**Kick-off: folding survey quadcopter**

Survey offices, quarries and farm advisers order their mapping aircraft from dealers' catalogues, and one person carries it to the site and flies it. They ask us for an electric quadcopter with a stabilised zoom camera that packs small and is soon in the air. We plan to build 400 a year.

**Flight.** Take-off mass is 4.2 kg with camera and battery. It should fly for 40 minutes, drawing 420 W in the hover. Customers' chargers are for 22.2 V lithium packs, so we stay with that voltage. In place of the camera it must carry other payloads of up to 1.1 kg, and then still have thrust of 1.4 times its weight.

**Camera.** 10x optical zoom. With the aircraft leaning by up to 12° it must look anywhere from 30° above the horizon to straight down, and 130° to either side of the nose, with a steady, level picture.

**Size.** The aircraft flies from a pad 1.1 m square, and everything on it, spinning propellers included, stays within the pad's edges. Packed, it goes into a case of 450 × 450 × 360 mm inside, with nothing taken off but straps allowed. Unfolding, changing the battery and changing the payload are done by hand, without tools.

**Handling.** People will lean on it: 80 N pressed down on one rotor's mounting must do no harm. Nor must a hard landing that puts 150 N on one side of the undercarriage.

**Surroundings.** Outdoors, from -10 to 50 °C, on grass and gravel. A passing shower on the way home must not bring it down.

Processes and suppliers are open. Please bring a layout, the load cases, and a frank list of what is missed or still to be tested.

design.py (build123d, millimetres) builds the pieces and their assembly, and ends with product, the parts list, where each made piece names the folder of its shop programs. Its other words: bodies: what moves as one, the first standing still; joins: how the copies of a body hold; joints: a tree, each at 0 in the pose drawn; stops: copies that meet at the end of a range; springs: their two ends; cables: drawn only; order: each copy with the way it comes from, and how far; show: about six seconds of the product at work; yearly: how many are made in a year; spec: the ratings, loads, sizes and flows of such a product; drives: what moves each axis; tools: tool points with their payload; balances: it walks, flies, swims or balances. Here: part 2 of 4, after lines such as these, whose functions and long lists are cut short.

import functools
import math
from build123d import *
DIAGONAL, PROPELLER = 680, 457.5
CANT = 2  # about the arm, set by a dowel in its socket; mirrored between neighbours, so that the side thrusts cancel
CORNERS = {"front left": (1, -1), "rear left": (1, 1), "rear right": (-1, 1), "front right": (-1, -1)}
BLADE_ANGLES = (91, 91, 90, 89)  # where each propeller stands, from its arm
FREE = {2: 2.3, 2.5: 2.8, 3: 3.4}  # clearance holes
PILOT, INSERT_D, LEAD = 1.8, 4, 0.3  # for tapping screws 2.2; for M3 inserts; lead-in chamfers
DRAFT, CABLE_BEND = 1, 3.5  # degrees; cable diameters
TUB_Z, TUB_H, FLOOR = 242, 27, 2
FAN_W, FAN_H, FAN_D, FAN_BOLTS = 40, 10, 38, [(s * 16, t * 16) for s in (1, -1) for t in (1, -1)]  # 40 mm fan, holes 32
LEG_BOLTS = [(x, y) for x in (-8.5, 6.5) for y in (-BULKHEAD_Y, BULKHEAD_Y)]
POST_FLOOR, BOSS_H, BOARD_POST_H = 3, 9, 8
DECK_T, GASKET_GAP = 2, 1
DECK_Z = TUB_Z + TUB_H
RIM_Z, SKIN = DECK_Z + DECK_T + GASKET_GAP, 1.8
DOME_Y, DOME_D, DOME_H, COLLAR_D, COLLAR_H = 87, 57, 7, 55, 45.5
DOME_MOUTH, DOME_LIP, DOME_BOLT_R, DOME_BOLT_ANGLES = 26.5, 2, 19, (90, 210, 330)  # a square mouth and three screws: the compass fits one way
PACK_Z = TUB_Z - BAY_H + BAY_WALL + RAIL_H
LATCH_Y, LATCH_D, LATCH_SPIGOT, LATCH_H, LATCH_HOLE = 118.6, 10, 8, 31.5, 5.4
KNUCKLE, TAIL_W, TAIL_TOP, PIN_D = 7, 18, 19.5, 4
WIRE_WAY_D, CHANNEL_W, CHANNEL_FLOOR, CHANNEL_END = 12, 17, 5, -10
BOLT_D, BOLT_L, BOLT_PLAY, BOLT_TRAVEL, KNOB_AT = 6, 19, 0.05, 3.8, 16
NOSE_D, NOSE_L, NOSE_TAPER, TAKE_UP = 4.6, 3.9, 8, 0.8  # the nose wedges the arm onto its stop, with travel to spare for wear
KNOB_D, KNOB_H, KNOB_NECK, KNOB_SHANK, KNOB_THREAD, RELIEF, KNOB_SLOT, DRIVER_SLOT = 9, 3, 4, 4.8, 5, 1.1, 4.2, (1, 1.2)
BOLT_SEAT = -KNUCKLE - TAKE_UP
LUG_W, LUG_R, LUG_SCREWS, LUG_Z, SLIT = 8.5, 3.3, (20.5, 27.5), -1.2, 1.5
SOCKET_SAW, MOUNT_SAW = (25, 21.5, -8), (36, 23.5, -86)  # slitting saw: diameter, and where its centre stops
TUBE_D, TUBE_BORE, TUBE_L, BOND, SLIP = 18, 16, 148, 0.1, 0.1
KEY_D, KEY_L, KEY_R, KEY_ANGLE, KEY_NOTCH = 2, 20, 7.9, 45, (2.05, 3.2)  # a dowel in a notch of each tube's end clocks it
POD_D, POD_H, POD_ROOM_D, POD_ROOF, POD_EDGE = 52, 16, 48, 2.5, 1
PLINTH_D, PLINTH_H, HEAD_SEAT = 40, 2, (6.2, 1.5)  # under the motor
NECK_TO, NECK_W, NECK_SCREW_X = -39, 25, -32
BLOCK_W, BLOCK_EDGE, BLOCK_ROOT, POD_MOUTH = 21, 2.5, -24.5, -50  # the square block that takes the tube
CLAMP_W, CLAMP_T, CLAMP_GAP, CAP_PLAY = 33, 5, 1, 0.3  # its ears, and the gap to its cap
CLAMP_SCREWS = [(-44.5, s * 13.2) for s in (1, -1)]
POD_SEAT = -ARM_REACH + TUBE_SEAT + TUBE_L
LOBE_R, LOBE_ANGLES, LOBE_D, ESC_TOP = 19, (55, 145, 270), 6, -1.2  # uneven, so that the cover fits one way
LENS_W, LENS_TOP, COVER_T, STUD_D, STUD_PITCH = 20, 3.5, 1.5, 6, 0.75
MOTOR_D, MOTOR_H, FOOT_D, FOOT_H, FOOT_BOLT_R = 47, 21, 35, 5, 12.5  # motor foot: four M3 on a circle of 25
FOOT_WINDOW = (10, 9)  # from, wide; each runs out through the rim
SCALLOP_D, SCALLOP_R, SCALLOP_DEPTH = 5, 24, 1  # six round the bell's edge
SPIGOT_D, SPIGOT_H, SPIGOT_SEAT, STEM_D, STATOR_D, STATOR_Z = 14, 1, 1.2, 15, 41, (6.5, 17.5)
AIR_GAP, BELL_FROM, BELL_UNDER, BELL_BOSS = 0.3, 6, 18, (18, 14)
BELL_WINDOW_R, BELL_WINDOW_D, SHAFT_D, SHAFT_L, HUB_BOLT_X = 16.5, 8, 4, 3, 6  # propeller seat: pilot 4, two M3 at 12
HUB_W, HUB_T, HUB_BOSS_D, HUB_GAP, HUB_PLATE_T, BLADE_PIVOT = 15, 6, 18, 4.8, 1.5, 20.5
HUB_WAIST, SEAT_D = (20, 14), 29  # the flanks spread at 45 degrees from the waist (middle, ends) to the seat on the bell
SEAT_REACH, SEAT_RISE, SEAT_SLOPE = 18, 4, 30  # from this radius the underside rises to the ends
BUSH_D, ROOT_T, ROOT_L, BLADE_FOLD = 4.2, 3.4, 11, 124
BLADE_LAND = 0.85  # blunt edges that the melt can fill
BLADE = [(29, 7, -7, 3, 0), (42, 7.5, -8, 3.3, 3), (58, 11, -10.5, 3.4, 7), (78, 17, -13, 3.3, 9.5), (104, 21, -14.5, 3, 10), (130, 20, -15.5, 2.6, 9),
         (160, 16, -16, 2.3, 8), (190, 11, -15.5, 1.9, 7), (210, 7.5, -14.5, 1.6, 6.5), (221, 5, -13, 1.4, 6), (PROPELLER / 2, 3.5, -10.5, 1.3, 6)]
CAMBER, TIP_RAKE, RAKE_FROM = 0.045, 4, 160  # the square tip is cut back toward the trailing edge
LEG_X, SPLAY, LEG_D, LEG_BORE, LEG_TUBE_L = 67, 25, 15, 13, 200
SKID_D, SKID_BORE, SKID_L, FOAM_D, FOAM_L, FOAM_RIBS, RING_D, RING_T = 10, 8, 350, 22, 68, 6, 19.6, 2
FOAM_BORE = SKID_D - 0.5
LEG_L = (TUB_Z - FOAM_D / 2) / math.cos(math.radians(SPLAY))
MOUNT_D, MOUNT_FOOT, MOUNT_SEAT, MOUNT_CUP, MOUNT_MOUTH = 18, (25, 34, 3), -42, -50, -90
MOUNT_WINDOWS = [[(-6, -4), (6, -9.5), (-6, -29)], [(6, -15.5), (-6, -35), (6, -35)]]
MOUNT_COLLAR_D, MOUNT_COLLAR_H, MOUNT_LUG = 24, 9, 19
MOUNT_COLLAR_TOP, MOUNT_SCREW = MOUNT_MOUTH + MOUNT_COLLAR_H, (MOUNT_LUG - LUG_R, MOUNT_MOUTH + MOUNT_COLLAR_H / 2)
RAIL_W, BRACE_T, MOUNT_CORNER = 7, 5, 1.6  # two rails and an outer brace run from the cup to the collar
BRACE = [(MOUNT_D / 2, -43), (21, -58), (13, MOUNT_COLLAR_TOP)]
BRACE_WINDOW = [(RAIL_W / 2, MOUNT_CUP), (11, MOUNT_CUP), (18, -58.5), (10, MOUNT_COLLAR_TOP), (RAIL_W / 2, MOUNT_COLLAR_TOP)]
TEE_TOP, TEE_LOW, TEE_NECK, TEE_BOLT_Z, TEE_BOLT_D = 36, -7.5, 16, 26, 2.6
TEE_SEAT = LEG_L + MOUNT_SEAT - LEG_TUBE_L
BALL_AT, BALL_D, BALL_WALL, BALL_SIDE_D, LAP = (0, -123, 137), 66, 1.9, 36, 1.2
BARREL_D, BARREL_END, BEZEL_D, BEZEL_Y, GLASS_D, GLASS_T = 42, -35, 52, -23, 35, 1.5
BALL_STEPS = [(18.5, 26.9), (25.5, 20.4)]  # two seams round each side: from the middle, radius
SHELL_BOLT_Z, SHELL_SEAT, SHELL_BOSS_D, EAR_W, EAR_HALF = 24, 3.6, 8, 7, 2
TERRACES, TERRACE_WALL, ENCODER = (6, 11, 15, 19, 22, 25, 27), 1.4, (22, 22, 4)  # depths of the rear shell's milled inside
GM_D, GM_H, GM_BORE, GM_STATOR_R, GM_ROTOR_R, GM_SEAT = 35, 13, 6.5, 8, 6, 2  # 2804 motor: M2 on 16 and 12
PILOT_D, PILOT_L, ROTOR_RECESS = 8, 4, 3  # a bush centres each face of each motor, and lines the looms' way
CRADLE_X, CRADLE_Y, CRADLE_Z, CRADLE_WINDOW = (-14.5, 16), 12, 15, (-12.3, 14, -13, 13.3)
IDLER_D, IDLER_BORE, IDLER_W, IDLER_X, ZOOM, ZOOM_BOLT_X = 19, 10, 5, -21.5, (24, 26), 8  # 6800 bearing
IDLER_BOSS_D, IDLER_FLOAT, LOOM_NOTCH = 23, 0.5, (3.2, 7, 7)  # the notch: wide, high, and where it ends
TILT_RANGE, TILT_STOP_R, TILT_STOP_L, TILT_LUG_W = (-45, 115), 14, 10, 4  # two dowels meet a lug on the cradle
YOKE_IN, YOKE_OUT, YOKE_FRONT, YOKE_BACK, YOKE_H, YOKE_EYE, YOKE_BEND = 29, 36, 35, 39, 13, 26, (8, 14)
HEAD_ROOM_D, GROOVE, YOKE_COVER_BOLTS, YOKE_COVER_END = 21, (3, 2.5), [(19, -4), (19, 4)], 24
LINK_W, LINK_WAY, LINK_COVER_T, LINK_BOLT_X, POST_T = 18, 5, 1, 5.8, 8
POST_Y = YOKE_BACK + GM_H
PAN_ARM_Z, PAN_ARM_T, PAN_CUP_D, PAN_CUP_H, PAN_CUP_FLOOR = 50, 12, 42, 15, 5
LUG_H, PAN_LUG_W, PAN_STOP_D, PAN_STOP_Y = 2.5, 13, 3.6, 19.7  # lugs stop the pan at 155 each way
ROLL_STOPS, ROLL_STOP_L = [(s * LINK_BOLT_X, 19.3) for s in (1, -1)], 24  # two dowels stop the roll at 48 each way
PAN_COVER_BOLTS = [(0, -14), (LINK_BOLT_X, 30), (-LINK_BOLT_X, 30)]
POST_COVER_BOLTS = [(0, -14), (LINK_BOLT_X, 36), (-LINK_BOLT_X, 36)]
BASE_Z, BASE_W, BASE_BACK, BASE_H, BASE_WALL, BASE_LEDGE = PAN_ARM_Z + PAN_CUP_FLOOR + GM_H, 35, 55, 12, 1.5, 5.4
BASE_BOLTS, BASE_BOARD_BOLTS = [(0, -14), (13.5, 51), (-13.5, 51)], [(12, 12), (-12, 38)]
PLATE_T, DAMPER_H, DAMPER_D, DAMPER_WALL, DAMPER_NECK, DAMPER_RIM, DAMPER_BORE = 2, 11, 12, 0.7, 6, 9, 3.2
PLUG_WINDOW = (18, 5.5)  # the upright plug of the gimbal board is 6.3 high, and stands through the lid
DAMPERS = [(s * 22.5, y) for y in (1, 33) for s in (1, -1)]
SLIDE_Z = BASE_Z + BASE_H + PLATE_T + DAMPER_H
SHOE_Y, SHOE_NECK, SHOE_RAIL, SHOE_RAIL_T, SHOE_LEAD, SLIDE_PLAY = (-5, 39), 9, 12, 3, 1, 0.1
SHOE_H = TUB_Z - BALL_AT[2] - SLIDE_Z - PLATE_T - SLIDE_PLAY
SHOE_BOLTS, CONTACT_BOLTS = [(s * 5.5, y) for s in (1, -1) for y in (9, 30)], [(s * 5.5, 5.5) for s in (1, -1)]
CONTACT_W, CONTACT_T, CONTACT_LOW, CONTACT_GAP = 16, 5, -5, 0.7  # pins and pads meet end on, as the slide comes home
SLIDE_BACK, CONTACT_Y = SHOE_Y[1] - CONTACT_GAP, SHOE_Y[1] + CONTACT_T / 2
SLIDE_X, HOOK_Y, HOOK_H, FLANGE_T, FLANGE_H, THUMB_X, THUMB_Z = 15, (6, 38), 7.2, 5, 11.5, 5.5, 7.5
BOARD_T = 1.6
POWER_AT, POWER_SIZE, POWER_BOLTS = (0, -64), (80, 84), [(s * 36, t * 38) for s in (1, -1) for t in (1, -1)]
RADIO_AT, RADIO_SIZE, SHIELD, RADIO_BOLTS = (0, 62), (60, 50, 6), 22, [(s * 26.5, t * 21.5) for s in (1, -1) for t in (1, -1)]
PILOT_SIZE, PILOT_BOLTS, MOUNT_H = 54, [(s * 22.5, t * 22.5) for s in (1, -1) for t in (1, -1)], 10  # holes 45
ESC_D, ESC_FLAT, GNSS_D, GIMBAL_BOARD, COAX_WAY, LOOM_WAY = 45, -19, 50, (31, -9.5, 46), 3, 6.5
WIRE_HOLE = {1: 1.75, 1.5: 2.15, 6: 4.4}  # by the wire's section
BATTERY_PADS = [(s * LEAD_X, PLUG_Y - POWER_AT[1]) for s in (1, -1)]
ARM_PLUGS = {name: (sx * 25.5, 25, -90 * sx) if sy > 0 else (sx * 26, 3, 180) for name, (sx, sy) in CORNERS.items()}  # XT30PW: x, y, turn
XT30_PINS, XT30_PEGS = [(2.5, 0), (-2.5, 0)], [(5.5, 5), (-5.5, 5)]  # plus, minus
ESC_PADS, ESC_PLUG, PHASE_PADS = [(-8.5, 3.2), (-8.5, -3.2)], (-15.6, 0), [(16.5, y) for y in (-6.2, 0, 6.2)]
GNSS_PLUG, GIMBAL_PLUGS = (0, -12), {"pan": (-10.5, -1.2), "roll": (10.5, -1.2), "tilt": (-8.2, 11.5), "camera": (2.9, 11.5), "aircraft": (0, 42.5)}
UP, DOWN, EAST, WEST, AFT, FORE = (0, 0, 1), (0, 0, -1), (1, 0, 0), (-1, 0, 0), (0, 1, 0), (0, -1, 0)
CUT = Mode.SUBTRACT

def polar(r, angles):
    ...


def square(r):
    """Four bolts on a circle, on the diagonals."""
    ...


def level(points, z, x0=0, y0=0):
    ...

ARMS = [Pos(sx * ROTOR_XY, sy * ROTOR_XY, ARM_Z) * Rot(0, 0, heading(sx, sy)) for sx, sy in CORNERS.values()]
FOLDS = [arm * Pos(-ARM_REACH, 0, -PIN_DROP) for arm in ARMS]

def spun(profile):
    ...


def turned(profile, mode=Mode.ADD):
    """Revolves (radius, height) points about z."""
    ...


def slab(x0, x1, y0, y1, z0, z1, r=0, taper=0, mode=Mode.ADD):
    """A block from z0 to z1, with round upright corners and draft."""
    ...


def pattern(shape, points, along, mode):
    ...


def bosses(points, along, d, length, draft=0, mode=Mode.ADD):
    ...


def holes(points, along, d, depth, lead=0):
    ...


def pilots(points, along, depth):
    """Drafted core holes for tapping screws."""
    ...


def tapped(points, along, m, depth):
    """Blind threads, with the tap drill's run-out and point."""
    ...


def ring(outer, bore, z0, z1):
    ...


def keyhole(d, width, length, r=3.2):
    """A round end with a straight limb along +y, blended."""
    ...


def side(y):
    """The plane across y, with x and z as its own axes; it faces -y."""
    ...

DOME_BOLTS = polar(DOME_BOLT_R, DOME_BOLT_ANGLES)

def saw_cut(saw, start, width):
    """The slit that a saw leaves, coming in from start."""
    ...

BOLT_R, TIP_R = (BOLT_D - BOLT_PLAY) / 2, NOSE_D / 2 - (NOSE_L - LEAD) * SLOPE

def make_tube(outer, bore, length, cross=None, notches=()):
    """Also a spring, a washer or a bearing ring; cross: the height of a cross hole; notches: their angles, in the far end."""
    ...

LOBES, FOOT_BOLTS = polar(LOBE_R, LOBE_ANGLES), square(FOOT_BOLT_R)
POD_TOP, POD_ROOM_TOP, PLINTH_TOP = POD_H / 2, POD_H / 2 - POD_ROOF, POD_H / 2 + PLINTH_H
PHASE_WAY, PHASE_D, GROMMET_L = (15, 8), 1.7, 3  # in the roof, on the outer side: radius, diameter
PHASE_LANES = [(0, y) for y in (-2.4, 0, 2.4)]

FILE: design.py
def make_pod():
    """A flat drum for the speed controller, with a stepped block that takes the tube; the lower half of its mouth is a cap."""
    block, neck = BLOCK_W / 2, NECK_W / 2
    with BuildPart() as pod:
        extrude(Rot(0, 0, 90) * keyhole(POD_D, NECK_W, -NECK_TO, 5.5), POD_TOP, both=True)
        chamfer(pod.edges().group_by(Axis.Z)[-1].filter_by(lambda e: e.center().X > NECK_TO + 0.1), POD_EDGE)
        bosses([(0, 0, POD_TOP)], UP, PLINTH_D, PLINTH_H)
        with BuildPart() as bar:
            slab(POD_MOUTH, BLOCK_ROOT, -block, block, -block, block)
            chamfer(bar.edges().filter_by(Plane.XY).filter_by(lambda e: e.center().X > POD_MOUTH + 0.1), BLOCK_EDGE)
        with BuildSketch(Plane.XY.offset(CLAMP_GAP / 2)) as ears:
            with Locations((NECK_TO, 0)):
                Rectangle(NECK_TO - POD_MOUTH, CLAMP_W, align=(Align.MAX, Align.CENTER))
                Rectangle(NECK_SCREW_X - NECK_TO, NECK_W, align=(Align.MIN, Align.CENTER))
            fillet([ears.vertices().sort_by_distance((NECK_TO, s * neck))[0] for s in (1, -1)], 3.2)
        extrude(amount=CLAMP_T - CLAMP_GAP / 2)
        with BuildSketch(Plane.XY.offset(CLAMP_T)):  # the step from neck to block keeps the cutter's radius
            with Locations(*[(NECK_TO, s * (block + 3.2)) for s in (1, -1)]):
                Circle(3.2)
        extrude(amount=POD_TOP - CLAMP_T, mode=CUT)
        slab(POD_MOUTH, NECK_TO, -block, block, -block, CLAMP_GAP / 2, mode=CUT)  # for the cap
        with BuildSketch(Plane.XY.offset(ESC_TOP)) as room:
            Circle(POD_ROOM_D / 2)
            for angle in LOBE_ANGLES:
                with Locations(Rot(0, 0, angle) * Pos(LOBE_R + 5, 0)):
                    SlotCenterToCenter(10, LOBE_D, mode=CUT)
            fillet([v for v in room.vertices() if abs(math.hypot(v.X, v.Y) - POD_ROOM_D / 2) < 1e-4 and abs(v.Y) > 1], 2.6)
        extrude(room.sketch, POD_ROOM_TOP - ESC_TOP, mode=CUT)
        holes([(0, 0, -POD_TOP)], UP, POD_ROOM_D, POD_TOP + ESC_TOP)
        slab(POD_ROOM_D / 2 - 4, POD_D, -LENS_W / 2, LENS_W / 2, -POD_TOP, LENS_TOP, mode=CUT)
        holes([(POD_MOUTH, 0, 0)], EAST, TUBE_D + SLIP, POD_SEAT - POD_MOUTH, LEAD)
        holes([(POD_SEAT, 0, 0)], EAST, WIRE_WAY_D, 6)
        holes([(NECK_SCREW_X, -neck, 0)], AFT, 2.5, NECK_W)
        holes(level(CLAMP_SCREWS, CLAMP_T), DOWN, FREE[2.5], CLAMP_T)
        holes([(0, 0, PLINTH_TOP)], DOWN, SPIGOT_D + 0.1, SPIGOT_SEAT, LEAD)
        holes(level(FOOT_BOLTS, POD_ROOM_TOP), UP, *HEAD_SEAT)
        holes(level(FOOT_BOLTS, POD_ROOM_TOP), UP, FREE[3], POD_ROOF + PLINTH_H)
        holes([(PHASE_WAY[0], 0, POD_ROOM_TOP)], UP, PHASE_WAY[1], POD_ROOF + PLINTH_H)
        tapped(level(LOBES, ESC_TOP), UP, 2.5, 5.2)
    return pod.part


def make_pod_cap():
    """Two screws draw it up against the tube."""
    block, ear, top = BLOCK_W / 2, CLAMP_W / 2, -CLAMP_GAP / 2
    with BuildPart() as cap:
        with BuildSketch(Plane.YZ.offset(POD_MOUTH)) as section:
            half = [(ear, top), (ear, -CLAMP_T), (block, -CLAMP_T), (block, BLOCK_EDGE - block), (block - BLOCK_EDGE, -block)]
            Polygon(*[(-y, z) for y, z in half], *half[::-1], align=None)
            fillet([section.vertices().sort_by_distance((s * block, -CLAMP_T))[0] for s in (1, -1)], 1.6)
            Circle(TUBE_D / 2, mode=CUT)
        extrude(amount=NECK_TO - CAP_PLAY - POD_MOUTH)
        holes(level(CLAMP_SCREWS, top), DOWN, 2.5, CLAMP_T + 1)
    return cap.part


COVER_BOSS = POD_TOP + ESC_TOP - BOARD_T


def make_pod_cover():
    """Its bosses press the speed controller onto the pod's lobes"""
    with BuildPart() as cover:
        bosses([(0, 0, 0)], UP, POD_ROOM_D - 0.4, COVER_T)
        bosses(level(LOBES, COVER_T), UP, 7.8, COVER_BOSS - COVER_T, DRAFT)
        bosses(level(LOBES, 0), UP, 5.3, COVER_BOSS - 2, DRAFT, CUT)
        holes(level(LOBES, 0), UP, FREE[2.5], COVER_BOSS)
        holes([(0, 0, 0)], UP, STUD_D + 0.2, COVER_T)
        holes(level(polar(13, (0, 100, 205)), 0), UP, 2.5, COVER_T)  # drains
    return cover.part


def make_phase_grommet():
    """Seals the pod's roof round the three phase leads"""
    with BuildPart() as grommet:
        bosses([(0, 0, 0)], UP, PHASE_WAY[1] + 0.8, GROMMET_L)
        holes(level(PHASE_LANES, 0), UP, PHASE_D, GROMMET_L)
    return grommet.part


def make_lens():
    """Its flange lies behind the pod's wall and stands on the cover."""
    with BuildPart() as lens:
        for outer, inner, half, low, high in ((POD_D / 2, POD_ROOM_D / 2 - 0.05, LENS_W / 2 - 0.1, -POD_TOP, LENS_TOP - 0.1),
                                              (POD_ROOM_D / 2 - 0.05, ESC_D / 2 + 0.3, LENS_W / 2 + 1.5, COVER_T - POD_TOP, LENS_TOP + 1.5)):
            with BuildSketch(Plane.XY.offset(low)):
                Circle(outer)
                Circle(inner, mode=CUT)
                Rectangle(POD_D, 2 * half, align=(Align.MIN, Align.CENTER), mode=Mode.INTERSECT)
            extrude(amount=high - low)
    return lens.part


def make_antenna(root, tip, length, stud):
    """A sheathed dipole on a bulkhead stud."""
    with BuildPart() as antenna:
        waist = [(tip / 2 + 0.3, -0.72 * length)] if tip < root else []
        turned([(0, stud), (STUD_D / 2, stud), (STUD_D / 2, 0), (root / 2, 0), (root / 2, -0.12 * length), *waist, (tip / 2, -length), (0, -length)])
        fillet(antenna.edges().sort_by(Axis.Z)[0], tip / 3)
    return antenna.part


def make_blanking_plug():
    with BuildPart() as plug:
        turned([(0, -1), (4, -1), (4.5, 0), (3.1, 0), (3.1, COVER_T), (3.5, COVER_T), (2.8, COVER_T + 2), (0, COVER_T + 2)])
    return plug.part


# ================================================================ motor
BELL_WINDOWS, HUB_BOLTS = polar(BELL_WINDOW_R, range(30, 390, 60)), [(HUB_BOLT_X, 0), (-HUB_BOLT_X, 0)]
SCALLOPS, HUB_THREAD = polar(SCALLOP_R, range(0, 360, 60)), MOTOR_H - BELL_BOSS[1]


def make_motor_stator():
    """Foot, bearings and 24 wound teeth of a bought outrunner."""
    low, high = STATOR_Z
    with BuildPart() as stator:
        turned([(0, -SPIGOT_H), (SPIGOT_D / 2, -SPIGOT_H), (SPIGOT_D / 2, 0), (FOOT_D / 2, 0), (MOTOR_D / 2 - 0.5, FOOT_H - 0.6), (MOTOR_D / 2 - 0.5, FOOT_H),
                (STEM_D / 2, FOOT_H), (STEM_D / 2, low), (STATOR_D / 2, low), (STATOR_D / 2, high), (BELL_BOSS[0] / 2 + 1, high),
                (BELL_BOSS[0] / 2 + 1, BELL_BOSS[1] - AIR_GAP), (0, BELL_BOSS[1] - AIR_GAP)])
        with BuildSketch():  # cooling windows; the phase leads leave by one
            with PolarLocations(FOOT_WINDOW[0] + MOTOR_D / 4, 4):
                SlotOverall(MOTOR_D / 2, FOOT_WINDOW[1])
        extrude(amount=FOOT_H, mode=CUT)
        with BuildSketch(Plane.XY.offset(low)):
            with PolarLocations(STATOR_D / 2, 24, start_angle=7.5):
                Rectangle(16, 0.8)
        extrude(amount=high - low, mode=CUT)
        holes(level(FOOT_BOLTS, 0), UP, 3, FOOT_H)
    return stator.part


def make_motor_rotor():
    """Its bell, with 22 magnets and the shaft, balanced to G6.3."""
    bore, boss = STATOR_D / 2 + AIR_GAP, BELL_BOSS[0] / 2
    with BuildPart() as rotor:
        turned([(0, BELL_BOSS[1]), (boss, BELL_BOSS[1]), (boss, BELL_UNDER), (bore, BELL_UNDER), (bore, BELL_FROM), (MOTOR_D / 2, BELL_FROM),
                (MOTOR_D / 2, MOTOR_H - 0.8), (MOTOR_D / 2 - 0.8, MOTOR_H), (SHAFT_D / 2, MOTOR_H), (SHAFT_D / 2, MOTOR_H + SHAFT_L - LEAD),
                (SHAFT_D / 2 - LEAD, MOTOR_H + SHAFT_L), (0, MOTOR_H + SHAFT_L)])
        holes(level(SCALLOPS, MOTOR_H), DOWN, SCALLOP_D, SCALLOP_DEPTH)
        holes(level(BELL_WINDOWS, MOTOR_H), DOWN, BELL_WINDOW_D, MOTOR_H - BELL_UNDER)
        holes(level(HUB_BOLTS, MOTOR_H), DOWN, 3, HUB_THREAD)
    return rotor.part


# ================================================================ propeller
PIVOTS = [(BLADE_PIVOT, 0), (-BLADE_PIVOT, 0)]
SEAT_END = SEAT_REACH + SEAT_RISE / math.tan(math.radians(SEAT_SLOPE))


def lozenge(middle, end):
    """The hub's plan: tangents from a round middle to the round ends at the pivots."""
    lean = math.degrees(math.acos((middle - end) / 2 / BLADE_PIVOT))
    (x0, y0), (x1, y1) = polar(middle / 2, [lean])[0], polar(end / 2, [lean])[0]
    with BuildSketch() as plan:
        with BuildLine():
            ThreePointArc((-x0, y0), (0, middle / 2), (x0, y0))
            ThreePointArc((-x0, -y0), (0, -middle / 2), (x0, -y0))
            for s in (1, -1):
                Line((s * x0, y0), (s * (BLADE_PIVOT + x1), y1))
                ThreePointArc((s * (BLADE_PIVOT + x1), y1), (s * (BLADE_PIVOT + end / 2), 0), (s * (BLADE_PIVOT + x1), -y1))
                Line((s * (BLADE_PIVOT + x1), -y1), (s * x0, -y0))
        make_face()
    return plan.sketch


def make_hub():
    """Its two blades are weighed and paired within 0.03 g, and the whole propeller is balanced on the pilot bore."""
    top, reach, spread = HUB_T + HUB_GAP, BLADE_PIVOT + HUB_W, 2 * HUB_T
    with BuildPart() as hub:
        loft([lozenge(*(size + spread for size in HUB_WAIST)).face(), Pos(0, 0, HUB_T) * lozenge(*HUB_WAIST).face()], ruled=True)
        extrude(lozenge(SEAT_D, HUB_W), HUB_T, dir=UP, mode=Mode.INTERSECT)
        turned([(SEAT_REACH, 0), (reach, 0), (reach, SEAT_RISE), (SEAT_END, SEAT_RISE)], CUT)
        bosses([(0, 0, HUB_T)], UP, HUB_BOSS_D, HUB_GAP)
        holes([(0, 0, top)], DOWN, SHAFT_D + 0.03, top)
        holes(level(HUB_BOLTS, 0), UP, FREE[3], top)
        holes(level(PIVOTS, 0), UP, 2.5, HUB_T)
    return hub.part


def make_hub_plate():
    with BuildPart() as plate:
        extrude(lozenge(HUB_BOSS_D, HUB_W), HUB_PLATE_T, dir=UP)
        holes(level(HUB_BOLTS, 0), UP, FREE[3], HUB_PLATE_T)
        holes(level(PIVOTS, 0), UP, FREE[2.5], HUB_PLATE_T)
    return plate.part


BUSH = (BUSH_D, 2.6, HUB_GAP)


def make_blade_bush():
    return make_tube(*BUSH)


def airfoil(radius, lead, trail, thick, pitch, hand):
    """The section of a blade at one radius."""
    chord, slope, curves = lead - trail, math.tan(math.radians(pitch)), []
    camber, outer = CAMBER * chord * min(pitch / 6, 1), max(radius - RAKE_FROM, 0) / (PROPELLER / 2 - RAKE_FROM)
    for way in (1, -1):
        points = []
        for k in range(11):
            u = (1 - math.cos(math.pi * k / 10)) / 2
            y, full = lead - u * chord, (4 * u * (1 - u)) ** 0.45 * (1.08 - 0.3 * u * (pitch > 0))
            middle = (0.5 - u) * chord * slope + camber * (4 * u * (1 - u) - 0.5)
            points.append(Vector(radius - BLADE_PIVOT - TIP_RAKE * outer * u, hand * y, middle + way * (BLADE_LAND + full * (thick - BLADE_LAND)) / 2))
        curves.append(Edge.make_spline(points, parameters=list(range(11))))
    return Wire([*curves, *(Edge.make_line(curves[0] @ end, curves[1] @ end) for end in (0, 1))])


def blade_root():
    with BuildPart() as root:
        with BuildSketch():
            Circle(HUB_W / 2)
            Rectangle(ROOT_L, HUB_W, align=(Align.MIN, Align.CENTER))
            Circle(BUSH_D / 2 + 0.05, mode=CUT)
        extrude(amount=ROOT_T / 2, both=True, taper=2)
    return root.part


def make_blade(hand):
    """hand 1 turns anticlockwise, seen from above."""
    with BuildPart() as blade:
        add(Solid.make_loft([airfoil(*row, hand) for row in BLADE]))
        add(blade_root())
    return blade.part


def make_anticlockwise_blade():
    return make_blade(1)


def make_clockwise_blade():
    return make_blade(-1)


# ================================================================ landing gear
MOUNT_PLANE = Rot(0, SPLAY, 0)  # the tub's underside, seen from the leg
LEG_KEY = (0, -MOUNT_D / 2, MOUNT_SEAT - KEY_D)  # a cross dowel keeps the skid fore and aft


def cutout(corners):
    """A milled window with round corners."""
    outline = Wire.make_polygon(corners[::-1])
    return Face(outline.fillet_2d(MOUNT_CORNER, outline.vertices()))


def make_leg_mount():
    """An open cage: the tube's end lies in a cup, and a slit collar grips it lower down."""
    r, rail, collar_top = MOUNT_D / 2, RAIL_W / 2, MOUNT_COLLAR_TOP
    with BuildPart() as mount:
        with BuildSketch(side(0)) as body:
            half = [(r, 10), (r, MOUNT_CUP), (rail, MOUNT_CUP), (rail, collar_top), (r - 2, collar_top), (r - 2, MOUNT_MOUTH)]
            Polygon(*[(-x, z) for x, z in half], *half[::-1], align=None)
            fillet([v for v in body.vertices() if abs(abs(v.X) - rail) < 1e-6], MOUNT_CORNER)
            with Locations(Rot(0, 0, -SPLAY) * Pos(0, -1)):
                Rectangle(60, 30, align=(Align.CENTER, Align.MIN), mode=CUT)
            for corners in MOUNT_WINDOWS:
                add(cutout(corners), mode=CUT)
        extrude(amount=r, both=True)
        with BuildSketch(side(0)):
            with Locations(Rot(0, 0, -SPLAY) * Pos(-0.5, 0)):
                Rectangle(MOUNT_FOOT[0], MOUNT_FOOT[2], align=(Align.CENTER, Align.MAX))
        extrude(amount=MOUNT_FOOT[1] / 2, both=True)
        with BuildSketch(side(0)) as brace:
            Polygon((r, MOUNT_SEAT + 5), (0, MOUNT_SEAT + 5), (0, MOUNT_MOUTH), (MOUNT_LUG, MOUNT_MOUTH), (MOUNT_LUG, collar_top), *BRACE[::-1], align=None)
            fillet([brace.vertices().sort_by_distance(p)[0] for p in BRACE[::2]], MOUNT_CORNER)
            add(cutout(BRACE_WINDOW), mode=CUT)
        extrude(amount=BRACE_T / 2, both=True)
        extrude(Plane((0, 0, MOUNT_MOUTH), x_dir=FORE, z_dir=UP) * keyhole(MOUNT_COLLAR_D, LUG_W, MOUNT_LUG, 2.6), MOUNT_COLLAR_H)
        holes([(0, 0, MOUNT_MOUTH)], UP, LEG_D + SLIP, MOUNT_SEAT - MOUNT_MOUTH, LEAD)
        holes([LEG_KEY], AFT, KEY_D + 0.03, MOUNT_D)
        saw_cut(MOUNT_SAW, (MOUNT_SAW[1] + 20, MOUNT_SAW[2]), SLIT)
        holes([(MOUNT_SCREW[0], -LUG_W / 2, MOUNT_SCREW[1])], AFT, FREE[2.5], LUG_W / 2)
        holes([(MOUNT_SCREW[0], LUG_W / 2, MOUNT_SCREW[1])], FORE, 2.5, LUG_W / 2)
        holes([(MOUNT_PLANE * Pos(x, y)).position for x, y in LEG_BOLTS], -Plane(MOUNT_PLANE).z_dir, FREE[3], MOUNT_FOOT[2])
    return mount.part


TEE = [(0, TEE_LOW), (TEE_NECK / 2 - 2, TEE_LOW), (TEE_NECK / 2, TEE_LOW + 2), (TEE_NECK / 2, 4), (MOUNT_D / 2, 12), (MOUNT_D / 2, TEE_TOP - 0.8),
       (MOUNT_D / 2 - 0.8, TEE_TOP), ((LEG_D + BOND) / 2 + LEAD, TEE_TOP), ((LEG_D + BOND) / 2, TEE_TOP - LEAD), ((LEG_D + BOND) / 2, TEE_SEAT), (0, TEE_SEAT)]


def make_tee():
    with BuildPart() as tee:
        turned(TEE)
        holes([(0, -MOUNT_D, 0)], AFT, SKID_D + BOND, 2 * MOUNT_D)
        holes([(-MOUNT_D, 0, TEE_BOLT_Z)], EAST, TEE_BOLT_D, 2 * MOUNT_D)
    return tee.part


def make_foam_sleeve():
    r, step = FOAM_D / 2, FOAM_L / FOAM_RIBS
    grooves = [p for k in range(1, FOAM_RIBS) for p in ((r, k * step - 1.2), (r - 1, k * step - 0.4), (r - 1, k * step + 0.4), (r, k * step + 1.2))]
    with BuildPart() as sleeve:
        turned([(FOAM_BORE / 2, 0), (r - 1.2, 0), (r, 1.2), *grooves, (r, FOAM_L - 1.2), (r - 1.2, FOAM_L), (FOAM_BORE / 2, FOAM_L)])
    return sleeve.part


def make_end_ring():
    with BuildPart() as end:
        ring(RING_D, SKID_D + BOND, 0, RING_T)
    return end.part


# ================================================================ payload shoe and damper
STATOR_BOLTS, ROTOR_BOLTS = square(GM_STATOR_R), square(GM_ROTOR_R)
THUMB_SCREWS = [(s * THUMB_X, THUMB_Z) for s in (1, -1)]
SHOE_LIFT = PLATE_T + SLIDE_PLAY


def make_shoe():
    with BuildPart() as shoe:
        slab(-SHOE_RAIL, SHOE_RAIL, *SHOE_Y, 0, SHOE_RAIL_T)
        slab(-SHOE_NECK, SHOE_NECK, *SHOE_Y, SHOE_RAIL_T, SHOE_H)
        chamfer(shoe.faces().sort_by(Axis.Y)[0].edges().sort_by(Axis.Z)[:-1], SHOE_LEAD)  # leads the slide on
        tapped(level(SHOE_BOLTS, SHOE_H), DOWN, 2.5, 6.8)
        tapped([(x, SHOE_Y[0], z - SHOE_LIFT) for x, z in THUMB_SCREWS], AFT, 3, 5.8)
        tapped([(x, SHOE_Y[1], z) for x, z in CONTACT_BOLTS], FORE, 2, 3.8)
    return shoe.part


def damper_outline(half, front, back):
    """A plate with an ear for each damper."""
    with BuildSketch() as outline:
        with Locations((0, (front + back) / 2)):
            RectangleRounded(2 * half, back - front, 1.5)
        for y in {y for x, y in DAMPERS}:
            with Locations((0, y)):
                SlotCenterToCenter(2 * DAMPERS[0][0], DAMPER_RIM + 1.5)
        fillet([v for v in outline.vertices() if abs(abs(v.X) - half) < 1e-6 and any(abs(abs(v.Y - y) - DAMPER_RIM / 2 - 0.75) < 1e-6 for x, y in DAMPERS)],
               2.7)
    return outline.sketch


def make_slide():
    """The upper damper plate; its hooks run on the shoe's rails."""
    with BuildPart() as slide:
        extrude(damper_outline(SLIDE_X, SHOE_Y[0] - FLANGE_T, SLIDE_BACK), PLATE_T)
        slab(-SLIDE_X, SLIDE_X, SHOE_Y[0] - FLANGE_T, SHOE_Y[0], PLATE_T, FLANGE_H, r=1.5)
        for s in (1, -1):
            slab(s * (SHOE_NECK + 0.3), s * SLIDE_X, *HOOK_Y, PLATE_T, HOOK_H)
        slab(-SHOE_RAIL - SLIDE_PLAY, SHOE_RAIL + SLIDE_PLAY, *HOOK_Y, PLATE_T, PLATE_T + SHOE_RAIL_T + 2 * SLIDE_PLAY, mode=CUT)
        slab(-CONTACT_W / 2 - 0.05, CONTACT_W / 2 + 0.05, SLIDE_BACK - CONTACT_T, SHOE_Y[1] + CONTACT_T, 0, PLATE_T, r=1.6, mode=CUT)
        holes(level(DAMPERS, 0), UP, DAMPER_NECK, PLATE_T)
        holes([(x, SHOE_Y[0], z) for x, z in THUMB_SCREWS], FORE, KNOB_SLOT, FLANGE_T)
    return slide.part


CONTACT_PINS = [(2.54 * i, CONTACT_LOW + z) for i in range(-2, 3) for z in (2.2, 4.74)]


def make_shoe_contacts():
    """Hangs behind the shoe, its ten pins pointing forward; they are drawn pressed in by half their stroke"""
    with BuildPart() as block:
        slab(-CONTACT_W / 2, CONTACT_W / 2, SHOE_Y[1], SHOE_Y[1] + CONTACT_T, CONTACT_LOW, SHOE_LIFT + SHOE_H - 1, r=0.5)
        bosses([(x, SHOE_Y[1], z) for x, z in CONTACT_PINS], FORE, 1, CONTACT_GAP)
        holes([(x, SHOE_Y[1], SHOE_LIFT + z) for x, z in CONTACT_BOLTS], AFT, 2.2, CONTACT_T)
    return block.part


def make_slide_contacts():
    """Its pads face aft, flush with the slide's rear edge"""
    with BuildPart() as block:
        slab(-CONTACT_W / 2, CONTACT_W / 2, SLIDE_BACK - CONTACT_T, SLIDE_BACK, CONTACT_LOW, PLATE_T - 0.1, r=1.6)
    return block.part


def make_damper():
    """A hollow silicone ball with a flanged neck at each end. Four of them carry the gimbal at 14 Hz, a quarter of the rotors' rate"""
    neck, rim, waist, r = DAMPER_NECK / 2, DAMPER_RIM / 2, DAMPER_H / 2, DAMPER_D / 2
    with BuildPart() as damper:
        with BuildSketch(Plane.XZ):
            Circle(r)
            Rectangle(r, waist, align=Align.MIN, mode=Mode.INTERSECT)
            Polygon((0, waist - 0.7), (rim - 0.5, waist - 0.7), (rim - 0.5, waist), (neck, waist), (neck, waist + PLATE_T), (rim, waist + PLATE_T),
                    (rim - 0.8, DAMPER_END), (0, DAMPER_END), align=None)
            Circle(r - DAMPER_WALL, mode=CUT)
            Rectangle(DAMPER_BORE, 2 * DAMPER_END, mode=CUT)
            mirror(about=Plane.XZ)
        revolve(axis=Axis.Z)
    return damper.part


DAMPER_END, CAP_D, CAP_T, CAP_AT = DAMPER_H / 2 + PLATE_T + 1.5, 8, 1.5, -17  # the cap hangs clear of the stretched damper


def make_safety_pin():
    """Plugs into the top of a damper; its cap catches the lower plate if the rubber tears or pulls through"""
    with BuildPart() as pin:
        turned([(0, DAMPER_END + 1), (CAP_D / 2, DAMPER_END + 1), (CAP_D / 2, DAMPER_END), (DAMPER_BORE / 2 + 0.1, DAMPER_END),
                (DAMPER_BORE / 2 + 0.1, DAMPER_H / 2), (1.3, DAMPER_H / 2 - 1), (1.3, CAP_AT + CAP_T), (1, CAP_AT + CAP_T), (1, CAP_AT), (1.3, CAP_AT),
                (0.8, CAP_AT - 1), (0, CAP_AT - 1)])
    return pin.part


def base_outline(inset=0):
    with BuildSketch() as outline:
        Circle(BASE_W / 2 - inset)
        Rectangle(BASE_W - 2 * inset, BASE_BACK - inset, align=(Align.CENTER, Align.MIN))
        fillet(outline.vertices().group_by(Axis.Y)[-1], 4.2 - inset)
    return outline.sketch


def make_damper_plate():
    """The lower damper plate is also the lid of the gimbal's base."""
    with BuildPart() as plate:
        with BuildSketch():
            add(base_outline())
            for y in {y for x, y in DAMPERS}:
                with Locations((0, y)):
                    SlotCenterToCenter(2 * DAMPERS[0][0], DAMPER_RIM + 1.5)
            with Locations(*DAMPERS):
                Circle(DAMPER_NECK / 2, mode=CUT)
            with Locations(GIMBAL_PLUGS["aircraft"]):
                RectangleRounded(*PLUG_WINDOW, 1, mode=CUT)
            with Locations(*BASE_BOLTS):
                Circle(FREE[2] / 2, mode=CUT)
        extrude(amount=PLATE_T)
    return plate.part


def make_gimbal_base():
    with BuildPart() as base:
        extrude(base_outline(), BASE_H)
        with BuildSketch(Plane.XY.offset(GM_SEAT)) as room:
            add(base_outline(BASE_WALL))
            for y in (BASE_BOLTS[0][1] + 3, BASE_BOLTS[1][1] - 3):
                with Locations((0, y)):
                    Rectangle(BASE_W, 10, align=(Align.CENTER, Align.MAX if y < 0 else Align.MIN), mode=CUT)
            fillet(room.vertices().group_by(Axis.Y)[0] + room.vertices().group_by(Axis.Y)[-1], 2.7)
        extrude(amount=BASE_H, mode=CUT)
        for x, y in BASE_BOARD_BOLTS:  # ledges for the board
            with BuildSketch(Plane.XY.offset(GM_SEAT)):
                with Locations((x + math.copysign(1.2, x), y)):
                    SlotCenterToCenter(2.4, 5)
                with Locations((math.copysign(BASE_W / 2 - 2.5, x), y)):
                    Rectangle(3, 5)
            extrude(amount=BASE_LEDGE - GM_SEAT)
        holes(level(BASE_BOARD_BOLTS, 0), UP, 2, BASE_LEDGE)
        tapped(level(BASE_BOLTS, BASE_H), DOWN, 2, 4)
        holes(level(STATOR_BOLTS, 0), UP, FREE[2], GM_SEAT)
        holes([(0, 0, 0)], UP, PILOT_D, GM_SEAT)
        bosses([(0, PAN_STOP_Y, 0)], DOWN, PAN_STOP_D, LUG_H)
    return base.part


# ================================================================ gimbal links
def make_gimbal_stator():
    """Mounting plate, encoder, bearings and windings of a hollow-shaft gimbal motor."""
    with BuildPart() as stator:
        turned([(GM_BORE / 2, 0), (GM_D / 2 - 0.5, 0), (GM_D / 2, 0.5), (GM_D / 2, 4), (14, 4), (14, 8.5), (GM_BORE / 2, 8.5)])
        holes(level(STATOR_BOLTS, 0), UP, 2, 4)
        holes([(0, 0, 0)], UP, PILOT_D, PILOT_L - GM_SEAT)
    return stator.part


def make_gimbal_rotor():
    with BuildPart() as rotor:
        turned([(14.3, 4.4), (GM_D / 2, 4.4), (GM_D / 2, GM_H - 0.8), (GM_D / 2 - 0.8, GM_H), (GM_BORE / 2, GM_H), (GM_BORE / 2, 8.8), (14.3, 8.8)])
        holes(level(ROTOR_BOLTS, GM_H), DOWN, 2, GM_H - 8.8)
        holes([(0, 0, GM_H)], DOWN, PILOT_D, ROTOR_RECESS)
    return rotor.part


POST_BOLTS = [(s * LINK_BOLT_X, POST_Y + POST_T / 2) for s in (1, -1)]
PAN_BOLT_FLOOR, PAN_POCKET = 4, (34, 50)


def make_pan_arm():
    with BuildPart() as arm:
        extrude(keyhole(PAN_CUP_D, LINK_W, POST_Y + POST_T, 5.5), PAN_ARM_T)
        bosses([(0, 0, PAN_ARM_T)], UP, PAN_CUP_D, PAN_CUP_H - PAN_ARM_T)
        with BuildSketch(Plane.XY.offset(PAN_CUP_H)):  # stop lug
            Circle(PAN_CUP_D / 2)
            Rectangle(PAN_LUG_W, PAN_CUP_D, align=(Align.CENTER, Align.MAX), mode=Mode.INTERSECT)
        extrude(amount=LUG_H)
        holes([(0, 0, PAN_CUP_FLOOR)], UP, GM_D + 1.5, PAN_CUP_H + LUG_H)
        with BuildSketch():  # room for the screw heads, and the wire way
            Circle(GM_ROTOR_R + 3)
            with Locations((0, (POST_Y + POST_T - 1.5) / 2)):
                SlotOverall(POST_Y + POST_T - 1.5, LINK_WAY, rotation=90)
        extrude(amount=PAN_CUP_FLOOR - GM_SEAT, mode=CUT)
        slab(-LINK_W / 2 + 2, LINK_W / 2 - 2, *PAN_POCKET, 0, PAN_ARM_T - 2, r=2.7, mode=CUT)
        holes([(0, 0, 0)], UP, PILOT_D, PAN_CUP_FLOOR)
        holes(level(ROTOR_BOLTS, 0), UP, FREE[2], PAN_CUP_FLOOR)
        holes(level(PAN_COVER_BOLTS[:1], 0), UP, 2, PAN_CUP_FLOOR)
        tapped(level(PAN_COVER_BOLTS[1:], 0), UP, 2, 4.6)
        holes(level(POST_BOLTS, 0), UP, FREE[2], PAN_ARM_T)
        holes(level(POST_BOLTS, PAN_ARM_T), DOWN, 4.4, PAN_ARM_T - PAN_BOLT_FLOOR)
    return arm.part

def make_roll_post():
    """Drawn lying: y runs up the post, and the motor sits against its top face."""
    with BuildPart() as post:
        extrude(keyhole(GM_D, LINK_W, PAN_ARM_Z, 5.5), POST_T)
        with BuildSketch():
            Circle(HEAD_ROOM_D / 2)
            Rectangle(LINK_WAY, PAN_ARM_Z, align=(Align.CENTER, Align.MIN))
        extrude(amount=POST_T - GM_SEAT, mode=CUT)
        holes([(0, 0, 0)], UP, PILOT_D, POST_T)
        holes(level(ROLL_STOPS, 0), UP, PIN_D + 0.03, POST_T)
        holes(level(STATOR_BOLTS, 0), UP, FREE[2], POST_T)
        tapped(level(POST_COVER_BOLTS, 0), UP, 2, 4.6)
        tapped([(x, PAN_ARM_Z, POST_T / 2) for x, y in POST_BOLTS], FORE, 2, 4.6)
    return post.part


def link_cover(d, width, length, bolts, blend=5.5):
    with BuildPart() as cover:
        extrude(keyhole(d, width, length, blend), LINK_COVER_T)
        holes(level(bolts, 0), UP, FREE[2], LINK_COVER_T)
    return cover.part


def make_pan_cover():
    return link_cover(PAN_CUP_D, LINK_W, POST_Y - 0.2, PAN_COVER_BOLTS)


def make_post_cover():
    return link_cover(GM_D, LINK_W, PAN_ARM_Z, POST_COVER_BOLTS)


def make_yoke_cover():
    return link_cover(YOKE_EYE, YOKE_H, YOKE_COVER_END, [(z, y) for y, z in YOKE_COVER_BOLTS], 3.2)


def yoke_plan(half, back, bend):
    """What lies within one face of the yoke's U."""
    with BuildSketch() as plan:
        Rectangle(2 * half, back, align=(Align.CENTER, Align.MIN))
        fillet(plan.vertices().group_by(Axis.Y)[-1], bend)
    return plan.sketch


def make_yoke():
    with BuildPart() as yoke:
        extrude(yoke_plan(YOKE_OUT, YOKE_BACK, YOKE_BEND[1]) - yoke_plan(YOKE_IN, YOKE_FRONT, YOKE_BEND[0]), YOKE_H / 2, both=True)
        for x in (YOKE_IN, -YOKE_OUT):  # eyes
            extrude(Plane((x, 0, 0), x_dir=DOWN, z_dir=EAST) * keyhole(YOKE_EYE, YOKE_H, YOKE_COVER_END - 4), YOKE_OUT - YOKE_IN)
        with BuildSketch(side(YOKE_BACK)) as seat:  # seat of the roll motor
            Circle(GM_D / 2 - 1.5)
            Rectangle(2 * (YOKE_IN - YOKE_BEND[0]), YOKE_H)
            fillet([v for v in seat.vertices() if abs(abs(v.Y) - YOKE_H / 2) < 1e-6 and abs(v.X) < GM_D / 2], 3.2)
        extrude(amount=YOKE_BACK - YOKE_FRONT)
        wide, deep = GROOVE  # the looms are bedded in a groove round the outside, and end in plugs under the covers
        extrude(yoke_plan(YOKE_OUT + 1, YOKE_BACK + 1, YOKE_BEND[1]) - yoke_plan(YOKE_OUT - deep, YOKE_BACK - deep, YOKE_BEND[1] - deep), wide / 2, both=True,
                mode=CUT)
        for s in (1, -1):
            inward = (-s, 0, 0)
            holes([(s * YOKE_OUT, 0, 0)], inward, HEAD_ROOM_D, YOKE_OUT - YOKE_IN - GM_SEAT)
            holes([(s * YOKE_OUT, 0, 0)], inward, PILOT_D, YOKE_OUT - YOKE_IN)
            holes([(s * YOKE_OUT, y, z) for y, z in STATOR_BOLTS], inward, FREE[2], YOKE_OUT - YOKE_IN)
            holes([(s * YOKE_OUT, y, z) for y, z in YOKE_COVER_BOLTS], inward, 2, YOKE_OUT - YOKE_IN)
        holes([(x, YOKE_BACK, z) for x, z in ROTOR_BOLTS], FORE, FREE[2], YOKE_BACK - YOKE_FRONT)
        holes([(0, YOKE_BACK, 0)], FORE, PILOT_D, PILOT_L - ROTOR_RECESS)
    return yoke.part


STUB, JOURNAL_R = (YOKE_IN + IDLER_X, YOKE_IN + IDLER_X + IDLER_W), IDLER_BORE / 2 - 0.01
TRUNNION = [(PILOT_D / 2, 0), (GM_D / 2 - 0.5, 0), (GM_D / 2, 0.5), (GM_D / 2, 4), (6.1, 4), (6.1, STUB[0] - IDLER_FLOAT), (JOURNAL_R, STUB[0] - IDLER_FLOAT),
            (JOURNAL_R, STUB[1] - LEAD), (JOURNAL_R - LEAD, STUB[1]), (GM_BORE / 2, STUB[1]), (GM_BORE / 2, PILOT_L - GM_SEAT), (PILOT_D / 2, PILOT_L - GM_SEAT)]
LUG_ANGLE = math.degrees(math.asin((TILT_LUG_W + KEY_D) / 2 / TILT_STOP_R))
TILT_STOPS = polar(TILT_STOP_R, (TILT_RANGE[0] - LUG_ANGLE, TILT_RANGE[1] + LUG_ANGLE))


def make_trunnion():
    """Carries the ball's idle side. It slides in its bearing, so that the camera enters the yoke with play and only the motor locates it"""
    with BuildPart() as trunnion:
        turned(TRUNNION)
        holes(level(STATOR_BOLTS, 0), UP, 2, 4)
        holes(level(TILT_STOPS, 0), UP, KEY_D + 0.03, 4)
    return trunnion.part


# ================================================================ camera ball
SHELL_BOLTS, ZOOM_BOLTS = [(0, SHELL_BOLT_Z), (0, -SHELL_BOLT_Z)], [(ZOOM_BOLT_X, 0), (-ZOOM_BOLT_X, 0)]


def make_cradle():
    """A frame round the zoom block, with ears for the shells"""
    with BuildPart() as cradle:
        with BuildSketch(side(0)):
            with Locations((sum(CRADLE_X) / 2, 0)):
                RectangleRounded(CRADLE_X[1] - CRADLE_X[0], 2 * CRADLE_Z, 2)
        extrude(amount=CRADLE_Y, both=True)
        with BuildSketch(side(0)) as ears:
            SlotCenterToCenter(2 * SHELL_BOLT_Z, EAR_W, rotation=90)
            with Locations(*SHELL_BOLTS):
                Circle(1.2, mode=CUT)
        extrude(amount=EAR_HALF, both=True)
        extrude(Plane((IDLER_X, 0, 0), x_dir=AFT, z_dir=EAST) * keyhole(IDLER_BOSS_D, TILT_LUG_W, CRADLE_Z, 1.6), CRADLE_WINDOW[0] - IDLER_X)  # with the stop lug
        with BuildSketch(side(0)):
            x0, x1, z0, z1 = CRADLE_WINDOW
            with Locations(((x0 + x1) / 2, (z0 + z1) / 2)):
                RectangleRounded(x1 - x0, z1 - z0, 3.2)
        extrude(amount=CRADLE_Y, both=True, mode=CUT)
        holes([(IDLER_X, 0, 0)], EAST, IDLER_D - 0.01, IDLER_W, LEAD)
        holes([(IDLER_X, 0, 0)], EAST, IDLER_D - 2, -IDLER_X)
        holes([(CRADLE_X[1], y, z) for y, z in ROTOR_BOLTS], WEST, FREE[2], 3)
        holes([(CRADLE_X[1], 0, 0)], WEST, PILOT_D, 3)
        with BuildSketch(side(CRADLE_Y)):  # the camera's loom leaves the bearing's pocket by this notch
            with Locations((CRADLE_WINDOW[0], 0)):
                RectangleRounded(2 * LOOM_NOTCH[0], LOOM_NOTCH[1], 1.6)
        extrude(amount=CRADLE_Y - LOOM_NOTCH[2], mode=CUT)
        holes(level(ZOOM_BOLTS, -CRADLE_Z), UP, FREE[2], 3)
    return cradle.part


def make_zoom_block():
    """Drawn with its lens along z"""
    with BuildPart() as block:
        slab(-ZOOM[0] / 2, ZOOM[0] / 2, -ZOOM[1] / 2, ZOOM[1] / 2, -19, 13, r=3.4)
        turned([(0, 13), (11.8, 13), (11.8, 31), (10.5, 31), (10, 29.5), (0, 30.5)])
        holes([(x, -ZOOM[1] / 2, 0) for x, y in ZOOM_BOLTS], AFT, 2, 4)
    return block.part


def half_ball():
    """Half of the ball along z, with its seams round the tilt axis."""
    r = BALL_D / 2
    with BuildPart() as ball:
        with BuildSketch(Plane.XZ):
            Circle(r)
            Rectangle(r, r, align=Align.MIN, mode=Mode.INTERSECT)
        revolve(axis=Axis.Z)
        for x, radius in BALL_STEPS:
            for s in (1, -1):
                pattern(spun([(radius, 0), (r, 0), (r, r), (radius, r)]), [(s * x, 0, 0)], (s, 0, 0), CUT)
    return ball.part


def side_openings():
    """For the tilt motor and the trunnion."""
    with BuildSketch(Plane.YZ) as opening:
        Circle(BALL_SIDE_D / 2)
        Rectangle(BALL_SIDE_D, 2 * LAP, align=(Align.CENTER, Align.MAX))
    extrude(opening.sketch, BALL_D / 2, both=True, mode=CUT)


def front_skin():
    barrel = [(0, 10), (BEZEL_D / 2 + 0.5, 10), (BEZEL_D / 2, -BEZEL_Y - 0.8), (BEZEL_D / 2 - 0.8, -BEZEL_Y), (BARREL_D / 2 + 1.6, -BEZEL_Y + 2.5),
              (BARREL_D / 2, -BARREL_END - 1), (BARREL_D / 2 - 1, -BARREL_END), (0, -BARREL_END)]
    outside = half_ball()
    with BuildPart() as skin:
        add(outside)
        turned(barrel)
    return skin.part


def make_front_shell():
    skin, reach = front_skin(), BALL_D / 2
    with BuildPart() as shell:
        add(skin)
        with BuildSketch(Plane.XZ):
            Circle(reach - BALL_WALL)
            Rectangle(BALL_D, BALL_D, align=Align.MIN, mode=Mode.INTERSECT)
            Polygon((0, 10), (BARREL_D / 2 + 0.5, 10), (BARREL_D / 2 - 0.3, -BEZEL_Y + 1.5), (BARREL_D / 2 - BALL_WALL + 0.4, -BARREL_END - GLASS_T - 1.4),
                    (0, -BARREL_END - GLASS_T - 1.4), align=None)
        revolve(axis=Axis.Z, mode=CUT)
        with BuildPart():  # posts
            bosses(level(SHELL_BOLTS, reach), DOWN, 5.2, reach - EAR_HALF, 0.7)
            Sphere(reach - 0.5, mode=Mode.INTERSECT)
        ring(BALL_D - BALL_WALL - 0.06, BALL_D - 2 * BALL_WALL, -LAP, 0)
        holes([(0, 0, -BARREL_END)], DOWN, GLASS_D + 0.4, GLASS_T)
        holes([(0, 0, -BARREL_END)], DOWN, GLASS_D - 4, 5)
        pilots(level(SHELL_BOLTS, EAR_HALF), UP, 10)
        side_openings()
    return shell.part


REBATE_D = BALL_D - BALL_WALL + 0.06


def terrace(depth):
    """The rear shell's inside at one depth, less its two screw bosses"""
    r = math.sqrt((BALL_D / 2 - TERRACE_WALL) ** 2 - depth ** 2)
    with BuildSketch() as room:
        Circle(r)
        if r > SHELL_BOLT_Z - SHELL_BOSS_D / 2:
            with Locations(*[(x, y + math.copysign(5, y)) for x, y in SHELL_BOLTS]):
                SlotCenterToCenter(10, SHELL_BOSS_D, rotation=90, mode=CUT)
            offset(amount=-3.2)
            offset(amount=3.2)
    return room.sketch


def make_rear_shell():
    """Aluminium: it is the camera's heat sink. The encoder lies on its floor, and the cradle's ears on its bosses."""
    outside, rooms = half_ball(), {depth: terrace(depth) for depth in TERRACES}
    with BuildPart() as shell:
        add(outside)
        for depth, room in rooms.items():
            extrude(room, depth, mode=CUT)
        holes([(0, 0, 0)], UP, 2 * (BALL_D / 2 - BALL_WALL), EAR_HALF)
        holes([(0, 0, 0)], UP, REBATE_D, LAP + 0.1)
        holes(level(SHELL_BOLTS, BALL_D / 2), DOWN, 5, BALL_D / 2 - SHELL_SEAT)
        holes(level(SHELL_BOLTS, 0), UP, 2.4, SHELL_SEAT)
        side_openings()
    return shell.part


def make_disc(d, high):
    with BuildPart() as disc:
        bosses([(0, 0, 0)], UP, d, high)
    return disc.part


# ================================================================ boards and electronic units
def bare_board(outline, *drillings):
    with BuildPart() as board:
        extrude(outline, BOARD_T)
        for points, d in drillings:
            holes(level(points, 0), UP, d, BOARD_T)
    return board.part


def at_plug(name, points):
    """Where points of an arm's plug fall on the power board; its mouth is toward their +y."""
    x, y, turn = ARM_PLUGS[name]
    return [tuple((Pos(x, y) * Rot(0, 0, turn) * Pos(*p)).position)[:2] for p in points]


def make_power_board():
    pins, pegs = ([at for name in CORNERS for at in at_plug(name, points)] for points in (XT30_PINS, XT30_PEGS))
    return bare_board(RectangleRounded(*POWER_SIZE, 3), (POWER_BOLTS, 2.4), (BATTERY_PADS, WIRE_HOLE[6]), (pins, 1.9), (pegs, 1))


def make_flight_controller():
    return bare_board(RectangleRounded(PILOT_SIZE, PILOT_SIZE, 3), (PILOT_BOLTS, 2.7))


def make_speed_controller():
    with BuildSketch() as outline:
        Circle(ESC_D / 2)
        split(bisect_by=Plane.YZ.offset(ESC_FLAT))
    return bare_board(outline.sketch, (LOBES, 2.7), ([(0, 0)], COAX_WAY), (ESC_PADS, WIRE_HOLE[1.5]), (PHASE_PADS, WIRE_HOLE[1]))


def make_gnss_board():
    return bare_board(Circle(GNSS_D / 2), (DOME_BOLTS, 2.4))


def make_gimbal_board():
    wide, front, back = GIMBAL_BOARD
    with BuildSketch() as outline:
        with Locations((0, (front + back) / 2)):
            RectangleRounded(wide, back - front, 3)
        with Locations(*[(s * wide / 2, front) for s in (1, -1)]):
            Rectangle(7, 7, rotation=45, mode=CUT)
    return bare_board(outline.sketch, (BASE_BOARD_BOLTS, 2.2), ([(0, 0)], LOOM_WAY))


def make_radio():
    wide, long, high = RADIO_SIZE
    with BuildPart() as radio:
        slab(-wide / 2, wide / 2, -long / 2, long / 2, 0, BOARD_T, r=2)
        slab(-SHIELD, SHIELD, -SHIELD, SHIELD, BOARD_T, high, r=1)  # shield can
        holes(level(RADIO_BOLTS, 0), UP, 2.4, BOARD_T)
    return radio.part


def make_heat_sink():
    with BuildPart() as sink:
        slab(-20, 20, -20, 20, 0, 2)
        with BuildSketch(Plane.XY.offset(2)):
            with GridLocations(4.85, 0, 9, 1):
                Rectangle(1.2, 40)
        extrude(amount=8)
    return sink.part


def make_fan():
    with BuildPart() as fan:
        slab(-FAN_W / 2, FAN_W / 2, -FAN_W / 2, FAN_W / 2, 0, FAN_H, r=3)
        holes([(0, 0, 0)], UP, FAN_D, FAN_H)
        holes(level(FAN_BOLTS, 0), UP, FREE[3], FAN_H)
        bosses([(0, 0, 0)], UP, 20, FAN_H - 0.5)
        with BuildSketch():  # struts
            with PolarLocations(14.5, 4):
                Rectangle(10, 2)
        extrude(amount=1.5)
        with PolarLocations(13.8, 7):
            with Locations(Pos(0, 0, 5.5) * Rot(35, 0, 0)):
                Box(9, 7.5, 0.8)
    return fan.part


def make_rubber_mount():
    """Soft gel: on four of them the flight controller swings at under 40 Hz, a third of the rate at which the blades pass."""
    with BuildPart() as mount:
        turned([(0, 0), (4, 0), (4, 2.5), (2, MOUNT_H / 2), (4, MOUNT_H - 2.5), (4, MOUNT_H), (0, MOUNT_H)])
        holes([(0, 0, 0)], UP, 2.5, 4)
        holes([(0, 0, MOUNT_H)], DOWN, 2.5, 4)
    return mount.part


# ================================================================ standard parts
HEADS = {("ISO7380", 2.5): (4.7, 1.4, 1.5), ("ISO7380", 3): (5.7, 1.65, 2), ("ISO7045", 2): (4, 1.6, 1.3), ("TAPPING", 2.2): (4.2, 1.8, 1.4)}


@functools.cache
def make_screw(kind, d, length):
    across, high, key = HEADS[kind, d]
    tip = (0.2, 1.7) if kind == "TAPPING" else (0.38 * d, 0.12 * d)
    with BuildPart() as screw:
        with BuildSketch(Plane.XZ):
            with BuildLine():
                Polyline((0.24 * across, high), (0, high), (0, -length), (tip[0], -length), (d / 2, tip[1] - length), (d / 2, 0), (across / 2, 0),
                         (across / 2, 0.2 * high))
                SagittaArc((across / 2, 0.2 * high), (0.24 * across, high), -0.14 * high)
            make_face()
        revolve(axis=Axis.Z)
        with BuildSketch(Plane.XY.offset(high)):
            if kind == "ISO7380":
                RegularPolygon(key / 2, 6, major_radius=False)
            else:
                Rectangle(key + 0.4, 0.5)
                Rectangle(0.5, key + 0.4)
        extrude(amount=-0.6 * high, mode=CUT)
    return screw.part


def make_nut(d, across, high, collar=0):
    with BuildPart() as nut:
        with BuildSketch():
            RegularPolygon(across / 2, 6, major_radius=False)
        extrude(amount=high)
        if collar:
            bosses([(0, 0, high)], UP, across - 0.4, collar)
        holes([(0, 0, 0)], UP, d, high + collar)
    return nut.part


def make_insert():
    with BuildPart() as insert:
        ring(INSERT_D, 3, -5, 0)
    return insert.part


def make_dowel(d, length):
    r, end = d / 2, d / 10
    with BuildPart() as pin:
        turned([(0, 0), (r - end, 0), (r, end), (r, length - end), (r - end, length), (0, length)])
    return pin.part


# ================================================================ places
def on(at, along=UP):
    return Plane(at, z_dir=along).location


def into(points, along, frame=Location()):
    """Places for screws whose shanks point along."""
    return [frame * on(p, -Vector(along)) for p in points]


def each(frames, places):
    return [frame * place for frame in frames for place in places]


HANDS = [sx * sy for sx, sy in CORNERS.values()]  # 1 turns anticlockwise
PODS = [arm * Rot(CANT * hand, 0, 0) for arm, hand in zip(ARMS, HANDS)]
MOTORS = [pod * Pos(0, 0, PLINTH_TOP) for pod in PODS]
ROTORS = [motor * Rot(0, 0, angle) for motor, angle in zip(MOTORS, BLADE_ANGLES)]
HUBS = [rotor * Pos(0, 0, MOTOR_H) for rotor in ROTORS]
ROOTS = [Rot(0, 0, turn) * Pos(BLADE_PIVOT, 0, HUB_T) for turn in (0, 180)]
TUB, DECK, CANOPY, PACK = Pos(0, 0, TUB_Z), Pos(0, 0, DECK_Z), Pos(0, 0, RIM_Z), Pos(0, 0, PACK_Z)
DOME = CANOPY * Pos(0, DOME_Y, COLLAR_H)
LEGS = [Rot(0, 0, turn) * Pos(LEG_X, 0, TUB_Z) * Rot(0, -SPLAY, 0) for turn in (0, 180)]
TEES = [leg * Pos(0, 0, -LEG_L) for leg in LEGS]
SKID_ENDS = each(TEES, [on((0, s * SKID_L / 2, 0), (0, -s, 0)) for s in (1, -1)])
LOCKS = [fold * Location(Plane((BOLT_SEAT, 0, 0), x_dir=AFT, z_dir=EAST)) for fold in FOLDS] + [Pos(0, LATCH_Y, TUB_Z + TAKE_UP) * Rot(180, 0, 0)]
LOCK_KNOB = on((0, -BOLT_R - KNOB_SHANK, -KNOB_AT), FORE)
BALL = Pos(*BALL_AT)
SLIDE, BASE, PAN_ARM = BALL * Pos(0, 0, SLIDE_Z), BALL * Pos(0, 0, BASE_Z), BALL * Pos(0, 0, PAN_ARM_Z)
POST = BALL * Location(side(POST_Y + POST_T))
GIMBAL_MOTORS = [BASE * Rot(180, 0, 0), BALL * Location(side(POST_Y)), BALL * Location(Plane((YOKE_IN, 0, 0), x_dir=UP, z_dir=WEST))]
IDLE_SIDE = BALL * Location(Plane((-YOKE_IN, 0, 0), x_dir=UP, z_dir=EAST))
LOOM_BUSHES = each([*GIMBAL_MOTORS, IDLE_SIDE], [Pos(0, 0, -GM_SEAT)]) + each(GIMBAL_MOTORS, [Pos(0, 0, GM_H - ROTOR_RECESS)])
LENS_AXIS = BALL * Location(side(0))
POWER, RADIO = TUB * Pos(*POWER_AT, BOARD_POST_H), TUB * Pos(*RADIO_AT, BOARD_POST_H)
PILOT_BOARD, GNSS = DECK * Pos(0, 0, DECK_T + MOUNT_H), DOME * Pos(0, 0, -DOME_LIP - BOARD_T)
